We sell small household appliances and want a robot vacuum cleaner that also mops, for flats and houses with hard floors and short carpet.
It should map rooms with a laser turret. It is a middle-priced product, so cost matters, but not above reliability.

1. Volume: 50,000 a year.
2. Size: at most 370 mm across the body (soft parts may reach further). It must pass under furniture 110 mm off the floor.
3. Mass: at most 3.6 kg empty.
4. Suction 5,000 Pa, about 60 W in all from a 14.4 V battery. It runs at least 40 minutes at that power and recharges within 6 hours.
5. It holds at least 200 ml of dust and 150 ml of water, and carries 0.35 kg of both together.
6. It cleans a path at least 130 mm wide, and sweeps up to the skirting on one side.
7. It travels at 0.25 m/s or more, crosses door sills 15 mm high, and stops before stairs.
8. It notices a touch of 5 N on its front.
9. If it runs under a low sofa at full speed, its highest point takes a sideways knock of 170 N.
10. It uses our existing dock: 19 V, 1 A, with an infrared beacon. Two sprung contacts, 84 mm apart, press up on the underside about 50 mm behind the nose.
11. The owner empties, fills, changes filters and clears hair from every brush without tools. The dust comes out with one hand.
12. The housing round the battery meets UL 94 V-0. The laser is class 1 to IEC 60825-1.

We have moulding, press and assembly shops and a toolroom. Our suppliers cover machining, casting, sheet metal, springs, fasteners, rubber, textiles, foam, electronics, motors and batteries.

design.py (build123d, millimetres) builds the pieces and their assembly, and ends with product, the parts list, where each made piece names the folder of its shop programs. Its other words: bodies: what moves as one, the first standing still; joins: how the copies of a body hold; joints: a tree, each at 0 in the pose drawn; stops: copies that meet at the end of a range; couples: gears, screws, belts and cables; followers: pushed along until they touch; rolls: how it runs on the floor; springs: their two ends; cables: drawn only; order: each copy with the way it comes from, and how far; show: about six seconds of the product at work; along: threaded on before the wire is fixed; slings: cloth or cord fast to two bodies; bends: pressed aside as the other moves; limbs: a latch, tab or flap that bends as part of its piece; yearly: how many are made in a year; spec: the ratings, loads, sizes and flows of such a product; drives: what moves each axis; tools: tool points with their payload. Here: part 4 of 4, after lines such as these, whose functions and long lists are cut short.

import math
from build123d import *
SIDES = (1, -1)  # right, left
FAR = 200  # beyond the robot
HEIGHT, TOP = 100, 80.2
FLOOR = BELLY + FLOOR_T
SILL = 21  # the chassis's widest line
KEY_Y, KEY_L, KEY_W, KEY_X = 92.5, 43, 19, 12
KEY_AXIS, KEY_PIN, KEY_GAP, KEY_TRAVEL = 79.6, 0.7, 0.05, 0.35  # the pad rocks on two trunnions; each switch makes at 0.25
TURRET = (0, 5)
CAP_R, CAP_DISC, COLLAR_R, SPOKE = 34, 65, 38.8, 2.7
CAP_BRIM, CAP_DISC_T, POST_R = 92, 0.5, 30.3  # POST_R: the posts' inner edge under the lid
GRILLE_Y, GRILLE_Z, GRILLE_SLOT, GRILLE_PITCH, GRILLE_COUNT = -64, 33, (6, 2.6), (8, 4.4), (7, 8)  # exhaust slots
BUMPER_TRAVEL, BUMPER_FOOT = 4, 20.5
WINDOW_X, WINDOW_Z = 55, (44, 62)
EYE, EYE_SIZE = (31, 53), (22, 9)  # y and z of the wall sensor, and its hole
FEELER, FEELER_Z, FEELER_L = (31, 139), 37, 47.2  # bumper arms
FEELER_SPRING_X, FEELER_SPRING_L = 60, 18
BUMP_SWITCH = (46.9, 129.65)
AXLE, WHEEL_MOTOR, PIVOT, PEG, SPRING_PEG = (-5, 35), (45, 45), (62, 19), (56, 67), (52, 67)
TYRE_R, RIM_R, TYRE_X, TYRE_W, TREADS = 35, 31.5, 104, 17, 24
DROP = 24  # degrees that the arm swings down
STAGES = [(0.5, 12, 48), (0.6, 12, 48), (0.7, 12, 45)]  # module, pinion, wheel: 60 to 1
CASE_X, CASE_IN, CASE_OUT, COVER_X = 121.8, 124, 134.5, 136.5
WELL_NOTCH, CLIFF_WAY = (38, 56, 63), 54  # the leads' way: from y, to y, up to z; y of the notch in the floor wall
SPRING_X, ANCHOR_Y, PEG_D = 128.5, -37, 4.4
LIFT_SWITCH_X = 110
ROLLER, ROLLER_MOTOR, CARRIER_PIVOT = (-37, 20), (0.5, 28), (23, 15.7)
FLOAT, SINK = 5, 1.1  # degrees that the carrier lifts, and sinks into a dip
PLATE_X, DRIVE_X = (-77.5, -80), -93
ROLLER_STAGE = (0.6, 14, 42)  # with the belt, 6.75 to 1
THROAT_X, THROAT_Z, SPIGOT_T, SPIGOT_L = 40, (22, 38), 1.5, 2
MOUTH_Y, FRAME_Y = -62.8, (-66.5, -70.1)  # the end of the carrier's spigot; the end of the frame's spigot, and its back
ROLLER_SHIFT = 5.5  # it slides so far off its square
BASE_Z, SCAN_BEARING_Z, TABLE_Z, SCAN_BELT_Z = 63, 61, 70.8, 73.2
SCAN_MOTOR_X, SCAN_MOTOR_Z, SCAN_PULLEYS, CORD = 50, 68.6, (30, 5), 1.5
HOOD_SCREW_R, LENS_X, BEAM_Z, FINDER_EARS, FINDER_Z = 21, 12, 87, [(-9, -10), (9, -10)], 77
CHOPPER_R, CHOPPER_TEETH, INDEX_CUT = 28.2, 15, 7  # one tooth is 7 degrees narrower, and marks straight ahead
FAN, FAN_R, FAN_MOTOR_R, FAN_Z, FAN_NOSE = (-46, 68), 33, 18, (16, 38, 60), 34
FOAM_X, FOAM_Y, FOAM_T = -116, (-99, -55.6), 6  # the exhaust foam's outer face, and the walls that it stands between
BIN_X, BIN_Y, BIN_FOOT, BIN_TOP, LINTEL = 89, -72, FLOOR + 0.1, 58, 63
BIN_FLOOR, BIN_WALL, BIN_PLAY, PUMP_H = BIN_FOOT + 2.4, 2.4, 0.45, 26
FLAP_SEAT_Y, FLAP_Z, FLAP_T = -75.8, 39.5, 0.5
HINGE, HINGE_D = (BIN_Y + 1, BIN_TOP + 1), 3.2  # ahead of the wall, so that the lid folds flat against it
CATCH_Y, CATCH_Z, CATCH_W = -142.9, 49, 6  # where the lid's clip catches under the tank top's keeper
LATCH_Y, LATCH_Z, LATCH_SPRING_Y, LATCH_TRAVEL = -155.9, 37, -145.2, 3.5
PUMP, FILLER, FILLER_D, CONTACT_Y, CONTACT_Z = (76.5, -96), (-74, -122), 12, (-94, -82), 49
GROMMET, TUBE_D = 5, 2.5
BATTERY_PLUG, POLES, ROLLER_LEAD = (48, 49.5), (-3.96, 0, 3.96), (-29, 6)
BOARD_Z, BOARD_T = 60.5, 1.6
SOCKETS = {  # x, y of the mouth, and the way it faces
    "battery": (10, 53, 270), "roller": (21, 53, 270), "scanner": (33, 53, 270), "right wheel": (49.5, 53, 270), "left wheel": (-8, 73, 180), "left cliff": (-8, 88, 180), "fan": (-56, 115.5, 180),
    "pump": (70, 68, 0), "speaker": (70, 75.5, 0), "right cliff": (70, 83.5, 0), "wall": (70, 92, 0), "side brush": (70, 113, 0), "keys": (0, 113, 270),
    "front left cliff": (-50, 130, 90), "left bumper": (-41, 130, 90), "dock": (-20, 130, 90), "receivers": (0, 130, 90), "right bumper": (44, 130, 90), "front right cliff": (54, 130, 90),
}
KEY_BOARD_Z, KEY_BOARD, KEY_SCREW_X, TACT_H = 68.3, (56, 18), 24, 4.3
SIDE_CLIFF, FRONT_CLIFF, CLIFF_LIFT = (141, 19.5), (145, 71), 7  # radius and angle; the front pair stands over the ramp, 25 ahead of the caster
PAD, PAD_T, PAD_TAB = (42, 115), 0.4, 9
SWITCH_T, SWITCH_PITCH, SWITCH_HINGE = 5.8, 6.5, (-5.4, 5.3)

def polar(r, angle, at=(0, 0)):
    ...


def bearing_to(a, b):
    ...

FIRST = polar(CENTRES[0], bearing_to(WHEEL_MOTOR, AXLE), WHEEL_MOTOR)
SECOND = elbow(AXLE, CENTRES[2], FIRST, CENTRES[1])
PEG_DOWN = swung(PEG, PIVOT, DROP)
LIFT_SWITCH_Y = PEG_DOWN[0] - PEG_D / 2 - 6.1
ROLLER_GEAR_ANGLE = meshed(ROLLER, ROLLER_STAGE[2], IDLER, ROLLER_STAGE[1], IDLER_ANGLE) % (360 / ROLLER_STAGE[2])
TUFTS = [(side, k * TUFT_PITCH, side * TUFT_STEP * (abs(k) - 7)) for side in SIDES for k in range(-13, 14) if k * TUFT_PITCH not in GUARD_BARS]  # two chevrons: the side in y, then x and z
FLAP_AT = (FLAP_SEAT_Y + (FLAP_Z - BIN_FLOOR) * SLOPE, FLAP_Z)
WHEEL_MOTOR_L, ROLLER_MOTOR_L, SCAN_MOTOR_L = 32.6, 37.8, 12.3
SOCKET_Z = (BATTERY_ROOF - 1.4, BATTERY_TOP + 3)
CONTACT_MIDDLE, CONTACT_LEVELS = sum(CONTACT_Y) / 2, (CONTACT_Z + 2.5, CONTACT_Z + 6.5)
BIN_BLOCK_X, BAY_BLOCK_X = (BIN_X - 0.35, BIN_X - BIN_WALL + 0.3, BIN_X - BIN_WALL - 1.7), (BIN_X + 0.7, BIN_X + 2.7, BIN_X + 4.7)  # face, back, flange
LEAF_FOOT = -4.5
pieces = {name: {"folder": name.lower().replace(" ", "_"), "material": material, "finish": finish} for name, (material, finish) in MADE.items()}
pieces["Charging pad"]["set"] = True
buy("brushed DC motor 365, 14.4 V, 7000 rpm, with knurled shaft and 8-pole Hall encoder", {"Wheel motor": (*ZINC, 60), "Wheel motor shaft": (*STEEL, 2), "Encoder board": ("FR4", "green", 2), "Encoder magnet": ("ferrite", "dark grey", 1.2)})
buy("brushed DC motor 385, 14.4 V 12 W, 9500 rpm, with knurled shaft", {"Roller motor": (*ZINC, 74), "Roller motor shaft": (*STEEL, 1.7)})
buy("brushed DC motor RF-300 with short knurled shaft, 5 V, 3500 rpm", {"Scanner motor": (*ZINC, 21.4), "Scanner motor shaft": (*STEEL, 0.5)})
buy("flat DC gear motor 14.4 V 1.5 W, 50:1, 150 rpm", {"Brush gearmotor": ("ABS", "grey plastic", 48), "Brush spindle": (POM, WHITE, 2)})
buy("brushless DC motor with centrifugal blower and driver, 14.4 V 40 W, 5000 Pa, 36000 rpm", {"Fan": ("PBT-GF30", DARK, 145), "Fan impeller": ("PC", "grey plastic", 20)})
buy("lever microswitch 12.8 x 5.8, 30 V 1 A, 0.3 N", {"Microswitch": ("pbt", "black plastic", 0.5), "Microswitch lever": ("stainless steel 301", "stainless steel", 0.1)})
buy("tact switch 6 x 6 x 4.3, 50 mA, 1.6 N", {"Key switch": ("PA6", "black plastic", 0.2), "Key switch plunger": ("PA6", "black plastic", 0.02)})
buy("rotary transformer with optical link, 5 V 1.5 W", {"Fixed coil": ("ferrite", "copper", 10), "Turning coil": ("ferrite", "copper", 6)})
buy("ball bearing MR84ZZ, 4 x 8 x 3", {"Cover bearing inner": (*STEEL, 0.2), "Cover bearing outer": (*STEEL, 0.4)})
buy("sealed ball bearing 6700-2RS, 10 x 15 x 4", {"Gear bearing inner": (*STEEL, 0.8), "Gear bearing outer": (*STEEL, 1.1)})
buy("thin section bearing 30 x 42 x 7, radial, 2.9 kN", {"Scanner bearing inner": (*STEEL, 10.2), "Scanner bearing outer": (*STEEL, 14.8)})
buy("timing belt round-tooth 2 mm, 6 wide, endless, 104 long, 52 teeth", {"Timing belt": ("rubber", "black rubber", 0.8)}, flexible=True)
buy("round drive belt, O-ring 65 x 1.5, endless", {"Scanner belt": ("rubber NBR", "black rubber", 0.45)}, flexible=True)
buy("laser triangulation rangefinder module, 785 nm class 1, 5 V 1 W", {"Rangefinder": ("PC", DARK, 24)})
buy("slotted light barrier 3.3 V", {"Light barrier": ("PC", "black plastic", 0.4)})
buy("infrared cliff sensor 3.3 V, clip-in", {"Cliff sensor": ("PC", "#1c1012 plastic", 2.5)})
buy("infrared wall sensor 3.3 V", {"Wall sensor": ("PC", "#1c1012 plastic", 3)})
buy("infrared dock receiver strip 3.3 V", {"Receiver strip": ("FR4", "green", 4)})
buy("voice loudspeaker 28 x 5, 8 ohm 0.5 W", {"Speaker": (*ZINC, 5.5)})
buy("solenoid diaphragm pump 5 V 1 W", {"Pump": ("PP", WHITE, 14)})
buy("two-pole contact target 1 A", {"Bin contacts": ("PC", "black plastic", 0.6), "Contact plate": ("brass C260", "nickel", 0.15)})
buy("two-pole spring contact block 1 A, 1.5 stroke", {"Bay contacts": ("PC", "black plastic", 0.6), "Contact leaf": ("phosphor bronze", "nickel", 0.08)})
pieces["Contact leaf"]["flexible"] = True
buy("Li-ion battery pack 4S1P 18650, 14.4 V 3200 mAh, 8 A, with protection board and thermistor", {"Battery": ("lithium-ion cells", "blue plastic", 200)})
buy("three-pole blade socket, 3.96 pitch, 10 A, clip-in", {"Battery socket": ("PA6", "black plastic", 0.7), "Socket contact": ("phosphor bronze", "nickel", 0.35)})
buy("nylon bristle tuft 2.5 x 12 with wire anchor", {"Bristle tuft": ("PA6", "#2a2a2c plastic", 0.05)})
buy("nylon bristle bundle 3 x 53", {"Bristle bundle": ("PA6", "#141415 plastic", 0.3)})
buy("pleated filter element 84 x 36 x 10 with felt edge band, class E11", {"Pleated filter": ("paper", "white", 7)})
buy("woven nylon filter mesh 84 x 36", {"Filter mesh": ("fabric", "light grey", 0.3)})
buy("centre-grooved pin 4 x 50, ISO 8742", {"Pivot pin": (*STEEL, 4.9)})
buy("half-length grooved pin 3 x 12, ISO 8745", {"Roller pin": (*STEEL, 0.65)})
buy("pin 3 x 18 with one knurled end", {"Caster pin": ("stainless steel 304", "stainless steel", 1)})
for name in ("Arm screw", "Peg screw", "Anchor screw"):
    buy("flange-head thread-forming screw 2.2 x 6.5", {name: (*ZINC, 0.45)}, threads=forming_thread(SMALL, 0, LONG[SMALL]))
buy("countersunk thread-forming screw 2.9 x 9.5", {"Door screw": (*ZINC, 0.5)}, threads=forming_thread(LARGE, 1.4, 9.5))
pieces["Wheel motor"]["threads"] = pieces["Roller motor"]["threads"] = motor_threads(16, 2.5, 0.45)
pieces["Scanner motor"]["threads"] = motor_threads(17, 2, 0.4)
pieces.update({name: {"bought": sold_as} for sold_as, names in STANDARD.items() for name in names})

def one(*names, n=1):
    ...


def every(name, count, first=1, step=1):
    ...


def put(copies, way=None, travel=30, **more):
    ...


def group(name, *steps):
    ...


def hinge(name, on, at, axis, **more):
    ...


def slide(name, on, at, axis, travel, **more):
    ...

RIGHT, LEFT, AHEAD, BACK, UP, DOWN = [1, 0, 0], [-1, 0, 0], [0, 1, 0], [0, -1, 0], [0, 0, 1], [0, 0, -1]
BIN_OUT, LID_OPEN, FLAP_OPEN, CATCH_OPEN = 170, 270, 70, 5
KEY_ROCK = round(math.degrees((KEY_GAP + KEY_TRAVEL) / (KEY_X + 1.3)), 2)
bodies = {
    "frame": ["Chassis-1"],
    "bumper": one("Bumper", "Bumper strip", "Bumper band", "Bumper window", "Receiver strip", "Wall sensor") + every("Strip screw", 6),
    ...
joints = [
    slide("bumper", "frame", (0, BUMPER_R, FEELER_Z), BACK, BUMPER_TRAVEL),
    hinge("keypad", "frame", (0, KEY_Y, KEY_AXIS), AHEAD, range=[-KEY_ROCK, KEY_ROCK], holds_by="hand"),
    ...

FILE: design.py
stops = [{"joint": joint, "at": at, "between": one(a, b)} for joint, at, a, b in [
    ("bumper", 0, "Bumper", "Upper shell"), ("bumper", BUMPER_TRAVEL, "Bumper", "Upper shell"),
    ("carrier", -SINK, "Brush carrier", "Battery door"), ("carrier", FLOAT, "Brush carrier", "Chassis"), ("bin latch", 0, "Bin latch", "Tank top"), ("bin latch", LATCH_TRAVEL, "Bin latch", "Bin"),
    ("bin lid", 0, "Bin lid", "Bin"), ("bin lid", LID_OPEN, "Bin lid", "Bin"),
]]
couples = [
    {"follows": "roller idler", "drive": "roller", "ratio": -ROLLER_STAGE[2] / ROLLER_STAGE[1], "between": one("Idler pulley", "Roller gear")},
    {"follows": "roller rotor", "drive": "roller idler", "between": one("Motor pulley", "Idler pulley"), "belt": "Timing belt-1"},
    {"follows": "turret rotor", "drive": "turret", "between": one("Scanner pulley", "Turntable"), "belt": "Scanner belt-1"},
]
drives = [
    {"joint": "roller", "by": one("Roller motor", "Roller motor shaft"), "rated": 0.048, "peak": 0.15, "speed": 6900},
    {"joint": "side brush", "by": one("Brush gearmotor", "Brush spindle"), "rated": 0.03, "peak": 0.08, "speed": 900},
    {"joint": "turret", "by": one("Scanner motor", "Scanner motor shaft"), "rated": 0.0025, "peak": 0.01, "speed": 1980},
    {"joint": "fan", "by": one("Fan", "Fan impeller"), "rated": 0.009, "peak": 0.014, "speed": 216000},
]
springs = [{"copy": "Latch spring-1", "from": ["bin", [0, LATCH_SPRING_Y, BIN_FLOOR]], "to": ["bin latch", [0, LATCH_SPRING_Y, LATCH_Z]]}]
followers = []
joins = [[*one(a, b), how] for how, pairs in {
    "glue": [("Top panel", "Upper shell"), ("U panel", "Upper shell"), ("Turret disc", "Turret cap"), ("Bumper band", "Bumper"), ("Bumper window", "Bumper"), ("Receiver strip", "Bumper window"), ("Wall sensor", "Bumper"),
             ("Guard lip", "Roller guard"), ("Throat frame", "Chassis"), ("Throat gasket", "Throat frame"), ("Fixed coil", "Scanner base"), ("Turning coil", "Turntable"), ("Light barrier", "Scanner base"), ("Fan gasket", "Duct"), ("Bin gasket", "Duct"),
             ("Exhaust foam", "Chassis"), ("Battery pad", "Chassis"), ("Speaker", "Chassis"), ("Bin contacts", "Bin"), ("Bay contacts", "Chassis"),
             ("Filter seal", "Filter frame"), ("Lid seal", "Bin lid"), ("Inlet flap", "Bin"),
             ("Mop cloth", "Mop plate")],  # the cloth holds by hook tape
    "press": [("Caster stem", "Caster fork"), ("Caster pin", "Caster fork"), ("Motor pulley", "Roller motor shaft"), ("Idler pin", "Brush carrier"), ("Idler pin", "Drive cover"), ("Gear bearing outer", "Brush carrier"), ("Gear bearing inner", "Roller gear"),
              ("Roller plug", "Roller core"), ("Roller pin", "Roller plug"), ("Cap bearing inner", "Roller pin"), ("Cap bearing outer", "End cap"), ("Scanner bearing outer", "Scanner base"), ("Scanner bearing inner", "Turntable"),
              ("Scanner pulley", "Scanner motor shaft"), ("Fan cup", "Chassis"), ("Fan", "Fan cup"), ("Throat bellows", "Throat frame"), ("Filter seal", "Bin lid"), ("Pleated filter", "Filter frame"), ("Filler plug", "Tank top")],
    "weld": [("Duct lid", "Duct"), ("Tank top", "Bin")],  # ultrasonic
    "overmould": [("Roller blade", "Roller core")],
    "snap": [("Roller guard", "Brush carrier"), ("Mop plate", "Bin"), ("Battery socket", "Chassis")],
}.items() for a, b in pairs]
joins += [[copy, "Roller core-1", "press"] for copy in every("Bristle tuft", len(TUFTS))] + [["Felt washer-2", "Roller core-1", "glue"], ["Felt washer-1", "Roller plug-1", "glue"]]
joins += [[copy, "Brush hub-1", "overmould"] for copy in every("Bristle bundle", 3)]
joins += [[copy, "Chassis-1", "snap"] for copy in every("Cliff sensor", 4)] + [[copy, "Chassis-1", "stake"] for copy in every("Charging pad", 2)]
joins += [[copy, "Key board-1", "solder"] for copy in every("Key switch", 2)]
wheel_modules = []

for n, (side, s) in enumerate(zip(("right", "left"), SIDES), 1):
    case, cover, dust_cover = one(*(f"{side.title()} {name}" for name in ("gear case", "gear cover", "dust cover")))
    arm, wheel, second, first, rotor, lift, feeler, bump = (f"{side} {name}" for name in ("wheel arm", "wheel", "second gear", "first gear", "wheel rotor", "lift switch", "bumper arm", "bumper switch"))
    mine = lambda *names: one(*names, n=n)
    out, inward, across = [s, 0, 0], [-s, 0, 0], [0, 0, -s]
    gear_pins, motor_screws, cover_screws = every("Gear pin", 4, n, 2), every("Motor screw", 4, n, 2), every("Gear cover screw", 6, n, 2)
    lift_switch = one("Microswitch", "Microswitch lever", n=n + 2)
    bodies.update({
        arm: [case, cover, *mine("Wheel motor", "Encoder board", "Wheel bearing outer", "Cover bearing outer", "Pivot pin", "Peg screw"), *gear_pins, *motor_screws, *cover_screws],
        wheel: mine("Wheel", "Tyre", "Wheel axle", "Output gear", "Wheel bearing inner", "Cover bearing inner"),
        second: mine("Second gear"), first: mine("First gear"), rotor: mine("Wheel motor shaft", "Encoder magnet", "Motor pinion"),
        f"{side} key": mine("Key switch plunger"), lift: lift_switch[1:], feeler: mine("Bumper arm"), bump: mine("Microswitch lever"),
    })
    joints += [
        hinge(arm, "frame", (s * CASE_X, *PIVOT), RIGHT, range=[0, DROP], lifted=True),
        hinge(wheel, arm, (s * (TYRE_X + TYRE_W / 2), *AXLE), LEFT),
        *[hinge(name, arm, (s * CASE_IN, *at), LEFT) for name, at in ((second, SECOND), (first, FIRST), (rotor, WHEEL_MOTOR))],
        hinge(lift, "frame", (s * (LIFT_SWITCH_X + SWITCH_HINGE[0]), LIFT_SWITCH_Y + SWITCH_HINGE[1], PEG_DOWN[1]), across, range=[0, 10.5]),
        hinge(feeler, "frame", (s * FEELER[0], FEELER[1], FEELER_Z), across, range=[0, 5]),
        hinge(bump, "frame", (s * (BUMP_SWITCH[0] + SWITCH_HINGE[0]), BUMP_SWITCH[1] + SWITCH_HINGE[1], FEELER_Z), across, range=[0, 10.5]),
        slide(f"{side} key", "frame", (s * KEY_X, KEY_Y, KEY_BOARD_Z + BOARD_T + TACT_H), DOWN, KEY_TRAVEL),
    ]
    stops.append({"joint": "keypad", "at": s * KEY_ROCK, "between": ["Keypad-1", *mine("Key switch plunger")]})
    stops += [{"joint": arm, "at": at, "between": [case, dust_cover]} for at in (0, DROP)]
    couples += [{"follows": follows, "drive": leads, "ratio": -teeth[2] / teeth[1], "between": mine(*between)} for follows, leads, teeth, between in (
        (second, wheel, STAGES[2], ("Second gear", "Output gear")), (first, second, STAGES[1], ("First gear", "Second gear")), (rotor, first, STAGES[0], ("Motor pinion", "First gear")))]
    drives.append({"joint": wheel, "by": mine("Wheel motor", "Wheel motor shaft"), "rated": 0.2, "peak": 0.6, "speed": 490})
    followers += [{"joint": joint, "between": between, "toward": -1} for joint, between in (
        (feeler, [*mine("Bumper arm"), "Bumper-1"]), (bump, mine("Microswitch lever", "Bumper arm")), (lift, [lift_switch[1], case]), (f"{side} key", [*mine("Key switch plunger"), "Keypad-1"]))]
    springs += [
        {"copy": f"Wheel spring-{n}", "from": ["frame", [s * SPRING_X, ANCHOR_Y + PEG_D / 2 + 0.1, SPRING_PEG[1]]], "to": [arm, [s * SPRING_X, SPRING_PEG[0] - PEG_D / 2 - 0.1, SPRING_PEG[1]]]},
        {"copy": f"Bumper spring-{n}", "from": ["frame", [s * FEELER_SPRING_X, FEELER[1] - 1.5 - FEELER_SPRING_L, FEELER_Z]], "to": [feeler, [s * FEELER_SPRING_X, FEELER[1] - 1.5, FEELER_Z]]},
    ]
    joins += [[copy, case, "press"] for copy in mine("Wheel bearing outer", "Pivot pin") + gear_pins] + [[copy, cover, "press"] for copy in gear_pins]
    joins += [[*mine(a, b), "press"] for a, b in (("Output gear", "Wheel axle"), ("Motor pinion", "Wheel motor shaft"), ("Wheel bearing inner", "Wheel axle"), ("Cover bearing inner", "Wheel axle"))]
    joins += [[*mine("Cover bearing outer"), cover, "press"], [*mine("Tyre", "Wheel"), "overmould"]]
    wheel_modules += [
        group(f"{side} rim", put(mine("Wheel")), put(mine("Tyre"), out, 20), put(mine("Wheel axle"), inward, 40)),  # the tyre is moulded on
        group(feeler, put(mine("Bumper arm")), put(mine("Bumper spring"), BACK, 10)),
        group(f"{side} cover", put([cover]), put(mine("Cover bearing inner", "Cover bearing outer"), inward, 10)),
        group(arm, put([case]), put(mine("Wheel bearing inner", "Wheel bearing outer"), inward, 25), put(mine("Wheel motor", "Wheel motor shaft", "Encoder board", "Encoder magnet"), inward, 40),
              put(motor_screws, out, 20), put(gear_pins, out, 20), put(mine("Motor pinion"), out, 15), put(mine("Output gear"), out, 25), put([f"@{side} rim"], inward, 60),
              put(mine("First gear"), out, 15), put(mine("Second gear"), out, 15), put([f"@{side} cover"], out, 10), put(cover_screws, out, 10),
              put(mine("Wheel spring"), out, 15), put(mine("Peg screw"), out, 15)),
        # The pin closes the module; the spring is then drawn onto its post, behind the wheel and in plain view
        group(f"{side} module", put([dust_cover]), put(lift_switch, DOWN, 50), put(one("Switch screw", n=n + 2), DOWN, 50), put([f"@{arm}"], DOWN, 55), put(mine("Pivot pin"), inward, 55), put(mine("Anchor screw"), DOWN, 55)),
    ]

order = [
    *wheel_modules,
    group("caster", put(["Caster fork-1"]), put(["Caster stem-1"], DOWN, 45), put(["Caster roller-1"], DOWN, 25), put(["Caster pin-1"], RIGHT, 35)),
    group("carrier", put(["Brush carrier-1"]), put(one("Gear bearing inner", "Gear bearing outer"), LEFT, 20), put(one("Roller motor", "Roller motor shaft"), path=[[13, 0, 0], [0, 10, 40]]), put(every("Motor screw", 6, 5), LEFT, 20),
          put(["Idler pin-1"], LEFT, 20), put(["Roller gear-1"], LEFT, 25), put(["Idler pulley-1"], LEFT, 20), put(["Motor pulley-1"], LEFT, 15), put(["Timing belt-1"], in_place="wound"),  # laid on with its pulleys
          put(["Drive cover-1"], LEFT, 10), put(every("Drive cover screw", 3), LEFT, 10)),
    group("throat", put(["Throat frame-1"]), put(["Throat bellows-1"], AHEAD, 10), put(["Throat gasket-1"], BACK, 10)),
    group("end cap", put(["End cap-1"]), put(one("Cap bearing inner", "Cap bearing outer"), LEFT, 10)),
    group("roller", put(["Roller core-1"]), put(["Roller blade-1"], in_place="poured"),  # moulded on
          *[put([f"Bristle tuft-{n}" for n, at in enumerate(TUFTS, 1) if at[0] == side], [0, *polar(side, ROLLER_GEAR_ANGLE)], 15) for side in SIDES], put(["Roller plug-1"], RIGHT, 15),
          put(["Roller pin-1"], RIGHT, 15), put(["Felt washer-1"], RIGHT, 10), put(["Felt washer-2"], LEFT, 10), put(["@end cap"], RIGHT, 10)),
    group("guard", put(["Roller guard-1"]), put(["Guard lip-1"], DOWN, 10)),
    group("brush", put(every("Bristle bundle", 3)), put(["Brush hub-1"], in_place="poured")),  # moulded on
    group("head", put(["Turntable-1"]), put(["Turning coil-1"], DOWN, 15), put(["Rangefinder-1"], UP, 10), put(every("Rangefinder screw", 2), UP, 25), put(["Scanner hood-1"], UP, 25), put(every("Hood screw", 3), DOWN, 20)),
    group("scanner", put(["Scanner base-1"]), put(one("Scanner bearing inner", "Scanner bearing outer"), UP, 20), put(["Fixed coil-1"], UP, 20), put(["Light barrier-1"], UP, 15),
          put(one("Scanner motor", "Scanner motor shaft"), DOWN, 25), put(every("Scanner motor screw", 2), UP, 15), put(["Scanner pulley-1"], UP, 10), put(["@head"], UP, 20), put(["Scanner belt-1"], in_place="wound")),  # stretched on
    group("duct", put(["Duct-1"]), put(["Duct lid-1"], UP, 10), put(one("Fan gasket", "Bin gasket"), DOWN, 10)),
    group("fan", put(one("Fan", "Fan impeller")), put(["Fan cup-1"], DOWN, 20)),
    group("filter", put(["Filter frame-1"]), put(["Filter mesh-1"], UP, 20), put(["Foam filter-1"], UP, 20), put(["Pleated filter-1"], UP, 20), put(["Filter seal-1"], UP, 10)),
    group("lid", put(["Bin lid-1"]), put(["Lid seal-1"], DOWN, 10), put(["@filter"], DOWN, 10)),
    group("top", put(["Tank top-1"]), put(["@lid"], turn={"at": [0, *HINGE], "axis": LEFT, "angle": 90}, path=[[0, 0, -4], [0, 40, 0]])),
    group("mop", put(["Mop plate-1"]), put(["Mop cloth-1"], DOWN, 10)),
    group("bin", put(["Bin-1"]), put(["Pump-1"], UP, 55), put(["Tube grommet-1"], UP, 10), put(["Inlet flap-1"], path=[[0, -5, 0], [0, 0, 45]]),
          put(["Bin contacts-1", *every("Contact plate", 2)], UP, 15), put(["Latch spring-1"], UP, 50), put(["Bin latch-1"], UP, 45), put(["@top"], UP, 25),
          put(["Filler plug-1"], UP, 10)),
    group("bumper", put(["Bumper-1"]), put(["Bumper window-1"], BACK, 170), put(["Receiver strip-1"], BACK, 170), put(["Wall sensor-1"], path=[[-25, 0, 0], [0, 0, -50]]), put(["Bumper band-1"], AHEAD, 150)),
    group("key board", put(["Key board-1"]), *[put(one("Key switch", "Key switch plunger", n=n), UP, 10) for n in (1, 2)]),
    group("shell", put(["Upper shell-1"]), put(["@key board"], DOWN, 60), put(every("Key board screw", 2), DOWN, 60)),
    put(["Chassis-1"]),
    put(every("Cliff sensor", 4), UP, 70), put(every("Charging pad", 2), DOWN, 15), put(["Speaker-1"], UP, 65), put(["Bay contacts-1", *every("Contact leaf", 2)], UP, 30),
    put(["@caster"], DOWN, 40), put(["Caster clip-1"], path=[[-10, 0, 0], [0, 0, 40]]),
    *[put(one("Microswitch", "Microswitch lever", n=n), UP, 45) for n in (1, 2)], put(every("Switch screw", 2), UP, 50),
    put(["@right bumper arm"], UP, 45), put(["@left bumper arm"], UP, 45), put(every("Arm screw", 2), UP, 45),
    put(["@right module"], UP, 80), put(["@left module"], UP, 80), put(every("Dust cover screw", 6), UP, 60),
    put(one("Brush gearmotor", "Brush spindle"), UP, 70), put(every("Gearmotor screw", 2), UP, 60),
    # While the top is open, the roller's and the battery's leads are fed up through their holes
    put(["@carrier"], DOWN, 50), put(["@throat"], BACK, 100), put(["Battery pad-1"], DOWN, 55), put(["Battery socket-1", *every("Socket contact", 3)], DOWN, 55),
    put(["Battery-1"], DOWN, 55), put(["Battery door-1"], DOWN, 15), put(every("Door screw", 4), DOWN, 25),
    put(["@fan"], UP, 65), put(["Exhaust foam-1"], UP, 70), put(["@duct"], UP, 20), put(every("Duct screw", 3), UP, 25), put(["Main board-1"], UP, 45), put(every("Board screw", 4), UP, 45),
    put(["@scanner"], UP, 25), put(every("Scanner screw", 4), UP, 40), put(["Turret cap-1"], UP, 25), put(every("Cap screw", 4), UP, 30), put(["Turret disc-1"], UP, 5),
    put(["@bin"], BACK, 100), put(["@bumper"], UP, 85), put(["@shell"], UP, 80),  # the keys' lead is plugged in with the shell held 100 above
    put(every("Shell screw", 6), DOWN, 75), put(["Bumper strip-1"], DOWN, 25), put(every("Strip screw", 6), DOWN, 25),
    put(["Keypad-1"], UP, 30), put(["U panel-1"], UP, 25), put(["Top panel-1"], UP, 25),
    put(["@roller"], path=[[ROLLER_SHIFT, 0, 0], [0, 0, -45]]), put(["@guard"], DOWN, 25), put(["@brush"], DOWN, 12), put(["Brush screw-1"], DOWN, 15), put(["@mop"], DOWN, 15),
]

PLUG_Z = BOARD_Z + BOARD_T + 2.3


def lead(d, corners, on="frame", end_on=None, finish="black rubber"):
    """A lead by its corners, each bent to a little over three diameters; its last straight may ride on another body."""
    points, r = [Vector(*p) for p in corners], 3.3 * d
    ways = [(b - a).normalized() for a, b in zip(points, points[1:])]
    through = [(points[0], ways[0])]
    for corner, before, after in zip(points[1:], ways, ways[1:]):
        cut = r * math.tan(math.radians(before.get_angle(after)) / 2)
        through += [(corner - before * cut, before), (corner + after * cut, after)]
    through.append((points[-1], ways[-1]))
    rows = [[on, [round(v, 2) for v in p], [round(v, 3) for v in way]] for p, way in through]
    if end_on:
        rows[-2][0] = rows[-1][0] = end_on
    return {"d": d, "finish": finish, "through": rows}


def leads(d, corners, **more):
    """Feed and return side by side; signal cores share their sleeves."""
    points = [Vector(*p) for p in corners]
    ways = [(b - a).normalized() for a, b in zip(points, points[1:])]
    aside = (ways[0].cross(Vector(UP)) if abs(ways[0].Z) < 1 else Vector(AHEAD)).normalized() * (d / 2 + 0.05)
    offsets = [aside]
    for before, after in zip(ways, ways[1:]):
        mitre = (before + after).normalized()
        offsets.append(aside - before * (aside.dot(mitre) / before.dot(mitre)))
        aside -= mitre * 2 * aside.dot(mitre)
    return [lead(d, [tuple(p + offset * s) for p, offset in zip(points, [*offsets, aside])], finish=finish, **more) for s, finish in zip(SIDES, CORES)]


def plug(socket, out, aside=0):
    """The first two corners of a lead: in its socket's mouth, and so far out from it."""
    x, y, facing = SOCKETS[socket]
    mouth = polar(aside, facing + 90, (x, y))
    return [(*mouth, PLUG_Z), (*polar(out, facing, mouth), PLUG_Z)]


def mirrored(corners):
    return [(-x, y, z) for x, y, z in corners]


CORES = ("red rubber", "black rubber")
TAG_Z = SOCKET_Z[1] - 0.9
LEAF_TAIL = CONTACT_MIDDLE + LEAF_FOOT - 0.2
ENCODER = (CASE_X - WHEEL_MOTOR_L - 2.6, *polar(10.5, bearing_to(WHEEL_MOTOR, PIVOT), WHEEL_MOTOR))
TO_WHEEL = [(73, 31, 50), (76, *ENCODER[1:]), ENCODER]
TO_LIFT = [(86.5, 42, 61.2), (86.5, LIFT_SWITCH_Y - 4, PEG_DOWN[1]), (LIFT_SWITCH_X - 5.3, LIFT_SWITCH_Y - 4, PEG_DOWN[1])]
TO_SIDE_CLIFF = [(96, CLIFF_WAY, FLOOR + 1.2), (116, 48.7, FLOOR + 1.2), (128.6, 48.7, FLOOR + 1.2)]
TO_FRONT_CLIFF = [(68, 130, 52), (68, 128, 30), (*polar(*FRONT_CLIFF), 31), (*polar(*FRONT_CLIFF), FLOOR + CLIFF_LIFT + 7)]
TO_BUMP = [(44, 134.5, 53), (BUMP_SWITCH[0], BUMP_SWITCH[1] - 4, 47), (BUMP_SWITCH[0], BUMP_SWITCH[1] - 4, FEELER_Z + 0.6)]
TO_PAD = [(PAD[0] - PAD_TAB + 1.6, PAD[1], 38), (PAD[0] - PAD_TAB + 1.6, PAD[1], FLOOR + PAD_T)]

# Rails: VBAT, 14.4 V from the 8 A pack through a 6.3 A fuse and the main switch (a MOSFET that the power key closes and the controller holds); all peaks together are 7.1 A.
# Charging: the dock's 19 V 1 A feeds a charger chip through the pads; it needs no controller, wakes a flat pack, and gives 0.8 A up to 16.8 V.
# 5 V 2 A from a step-down converter that the dock or VBAT feeds; 3.3 V 0.8 A from a linear regulator on 5 V. Rangefinder, encoders and infrared sensors are switched off in standby.
# Wheel motors: VBAT, one DRV8871 bridge each (limited to 0.8 A); their encoders and lift switches on 3.3 V, in the wheel sockets.
# Roller motor (VBAT, 2 A peak), side brush (VBAT, 0.4 A), scanner motor (5 V, 0.2 A), pump (5 V, 0.2 A): a low-side MOSFET and diode each; shunts show a jam of either brush.
# Fan: VBAT 2.8 A to its own driver, with a speed input and a pulse output. Rangefinder: 5 V through the coil pair; light barrier on 3.3 V.
# Cliff, wall, dock and bumper sensors and the keys: 3.3 V, to the controller's inputs. Speaker: class D amplifier on 5 V.
# Each lead ends in a keyed plug at the board and under a bead of glue at its unit; neither is drawn
# No stop button: either key, or either lift switch, makes the controller drop every driver's input.
cables = [
    *[lead(d, [*plug("battery", 4.5, p), (SOCKETS["battery"][0] + p, 37 + p / 2, TAG_Z), (BATTERY_PLUG[0] - p, 37 + p / 2, TAG_Z), (BATTERY_PLUG[0] - p, BATTERY_PLUG[1] - 2.2, TAG_Z)], finish=finish)
      for p, d, finish in zip(POLES, (1.5, 0.8, 1.5), (CORES[1], "yellow rubber", CORES[0]))],
    lead(1.3, [*plug("dock", 5, 1), (-24, 135, 50), *mirrored(TO_PAD)], finish=CORES[0]),
    lead(1.3, [*plug("dock", 5, -1), (-19, 135, 53), (22, 117, 52), *TO_PAD]),
    *leads(1.2, [*plug("right wheel", 8, -2), (66, 32, 62), *TO_WHEEL], end_on="right wheel arm"),
    *leads(1.2, [*plug("left wheel", 5), (-13, 58, 44), (-22, 41, 33), (-72, 41, 33), *mirrored(TO_WHEEL[1:])], end_on="left wheel arm"),
    *leads(0.8, [*plug("right wheel", 6, 5), (74, 42, 61.2), *TO_LIFT]),
    *leads(0.8, [*plug("left wheel", 4.5, 6), (-12.5, 56, 66), (-22, 42, 61.2), *mirrored(TO_LIFT)]),
    *leads(1.2, [*plug("roller", 5), (20, 45, 57.2), (2, 45, 57.2), (-14, 33, 59.5), (-29, 23, 59.5), (*ROLLER_LEAD, 59.5), (-29, 9.6, ROLLER_MOTOR[1]), (PLATE_X[0] + ROLLER_MOTOR_L + 3, 9.6, ROLLER_MOTOR[1])], end_on="carrier"),
    *leads(1, [*plug("side brush", 10), (80, 99, PLUG_Z), (80, 99, SILL + 30)]),
    *leads(1.4, [*plug("fan", 10), (-66, 118, 49), (FAN[0], 110, 50), (FAN[0], 110, 34.5), (FAN[0], FAN[1] + FAN_MOTOR_R, 34.5)]),
    *leads(0.8, [*plug("scanner", 6, 2.5), (42, 41, 60.6), (SCAN_MOTOR_X, 31, 60.6), (SCAN_MOTOR_X, 24, 55.5), (SCAN_MOTOR_X, TURRET[1] + 8.3, 55.5)]),
    *leads(0.7, [*plug("scanner", 6, -2.5), (28, 42, 60.6), (22, 31.5, 60.6), (8, 31, 54.6), (0, 24.5, 54.4), (0, TURRET[1] + 12, 59.5)]),
    *leads(0.7, [*plug("scanner", 5), (33, 42, 66.2), (0, 42, 66.2), (0, TURRET[1] + CHOPPER_R + 3.6, 66.2)]),
    *leads(0.7, [(3.8, TURRET[1], TABLE_Z), (3.8, TURRET[1], FINDER_Z)], on="turret"),
    *leads(0.8, [*plug("right cliff", 5), (75, 83.5, 50), (73, CLIFF_WAY, 30), (73, CLIFF_WAY, FLOOR + 4), (83, CLIFF_WAY, FLOOR + 4), *TO_SIDE_CLIFF]),
    *leads(0.8, [*plug("left cliff", 5.5), (-15, 80, 34), (-20, 56, 30), (-28, 44, 29.5), (-62, 44, 29.5), (-72, 46, FLOOR + 4), (-72, CLIFF_WAY, FLOOR + 4), (-83, CLIFF_WAY, FLOOR + 4), *mirrored(TO_SIDE_CLIFF)]),
    *leads(0.8, [*plug("front right cliff", 6.5), *TO_FRONT_CLIFF]),
    *leads(0.8, [*plug("front left cliff", 6.5), *mirrored(TO_FRONT_CLIFF)]),
    *leads(0.8, [*plug("right bumper", 4.5), *TO_BUMP]),
    *leads(0.8, [*plug("left bumper", 4.5), *mirrored(TO_BUMP)]),
    *leads(0.7, [*plug("receivers", 10), (0, 148, 68), (0, 159.5, 67), (0, 159.5, sum(WINDOW_Z) / 2 + 6)], end_on="bumper"),
    *leads(0.8, [*plug("wall", 12), (112, 80, PLUG_Z), (134.3, 80, 62), (142, 66, 38), (151.4, 48, EYE[1]), (155.2, EYE[0] + 6.5, EYE[1])], end_on="bumper"),
    *leads(0.8, [*plug("speaker", 7.5), (77.5, 56, 68), (77.5, 12, 68), (98, -50, 62), (109, -69, 60), (109, -69, FLOOR + 4.1)]),
    *[lead(0.8, [*plug("pump", 4.5 + n, n - 0.5), (74.5 + n, 54, 68), (74.5 + n, 10, 68), (95 + n, -60, z + 6), (99.5, LEAF_TAIL, z), (BAY_BLOCK_X[2], LEAF_TAIL, z)], finish=CORES[n]) for n, z in enumerate(CONTACT_LEVELS)],
    *[lead(0.7, [(BIN_BLOCK_X[2], CONTACT_MIDDLE, z), (PUMP[0] + 1 - 2 * n, CONTACT_MIDDLE, z), (PUMP[0] + 1 - 2 * n, PUMP[1] + 4, 46), (PUMP[0] + 1 - 2 * n, PUMP[1] + 4, BIN_FLOOR + PUMP_H)], on="bin", finish=CORES[n]) for n, z in enumerate(CONTACT_LEVELS)],
    lead(TUBE_D, [(*PUMP, BIN_FLOOR + 30), (*PUMP, BIN_TOP - GROMMET / 2), (PUMP[0], -118, BIN_TOP - GROMMET / 2), (PUMP[0], -118, BIN_FLOOR + 8), (68, -126, BIN_FLOOR + 1.5)], on="bin", finish="clear"),  # suction tube
    *leads(0.7, [*plug("keys", 4), (-9, 107, 69.5), (-50, 107, 70), (-50, 122, 70.5), (0, 122, KEY_BOARD_Z + 3), (0, KEY_Y + KEY_BOARD[1] / 2, KEY_BOARD_Z + 3)]),  # a service loop, 140 long
]

product = {
    "name": "Robot vacuum and mop with laser turret",
    "yearly": 50000,
    "pieces": pieces, "bodies": bodies, "joins": joins, "joints": joints, "stops": stops, "couples": couples, "followers": followers, "springs": springs, "drives": drives, "cables": cables, "order": order,
    "rolls": {"along": AHEAD, "wheels": [["right wheel", "Tyre-1"], ["left wheel", "Tyre-2"], ["caster roller", "Caster roller-1"]]},
    "limbs": [{"name": "flap", "of": "Inlet flap-1", "box": [[-FAR, -FAR, -1], [FAR, 0, 1]], "at": [0, FLAP_AT[0] - FLAP_T / 2, FLAP_AT[1]], "axis": LEFT, "range": [0, FLAP_OPEN]},
              {"name": "lid catch", "of": "Bin lid-1", "box": [[-CATCH_W, CATCH_Y - 3, CATCH_Z - 4], [CATCH_W, CATCH_Y + 1, BIN_TOP + 1.9]], "at": [0, CATCH_Y - 0.9, BIN_TOP + 2], "axis": LEFT, "range": [0, CATCH_OPEN]}],
    "slings": [["Throat bellows-1", "frame", "carrier"]],
    "bends": [["Bin gasket-1", "Bin lid-1"], ["Throat gasket-1", "Bin-1"], *[[f"Contact leaf-{n}", by] for n in (1, 2) for by in (f"Contact plate-{n}", "Bin-1")]],
    "tools": [{"on": "Bin-1", "at": [0, -110, 35], "payload_kg": 0.35}],
    "show": [
        {"move": {"keypad": KEY_ROCK}, "seconds": 0.15},
        {"move": {"keypad": 0, "flap": FLAP_OPEN}, "seconds": 0.15},
        {"move": {"roll": 260, "side brush": 1080, "roller": 2160, "turret": 1440, "fan": 3600}, "seconds": 2.1, "steady": True},
        {"move": {"bumper": BUMPER_TRAVEL, "turret": 1620}, "seconds": 0.3},
        {"move": {"roll": 160, "bumper": 0, "side brush": 1440, "roller": 2880, "turret": 2160, "fan": 4680}, "seconds": 1},
        {"move": {"bin latch": LATCH_TRAVEL, "flap": 0}, "seconds": 0.3},
        {"move": {"bin": BIN_OUT}, "seconds": 1},
        {"move": {"lid catch": CATCH_OPEN}, "seconds": 0.15},
        {"move": {"bin lid": 135}, "seconds": 1},
    ],
    "spec": {"size": [330, 330, HEIGHT], "grams": 3200, "volts": 14.4, "watts": 60,
             "loads": [{"on": "Turret cap-1", "newtons": 170, "way": BACK, "at": [0, TURRET[1] + CAP_R, CAP_BRIM + 4]}],  # under a low sofa at full speed
             "flows": [{"of": "air", "bar": 0.05, "in": [0, MOUTH_Y + 4, sum(THROAT_Z) / 2], "out": [FOAM_X - 12, GRILLE_Y - GRILLE_PITCH[0], 50], "open": {"flap": FLAP_OPEN}}]},  # 0.05 bar of suction
}
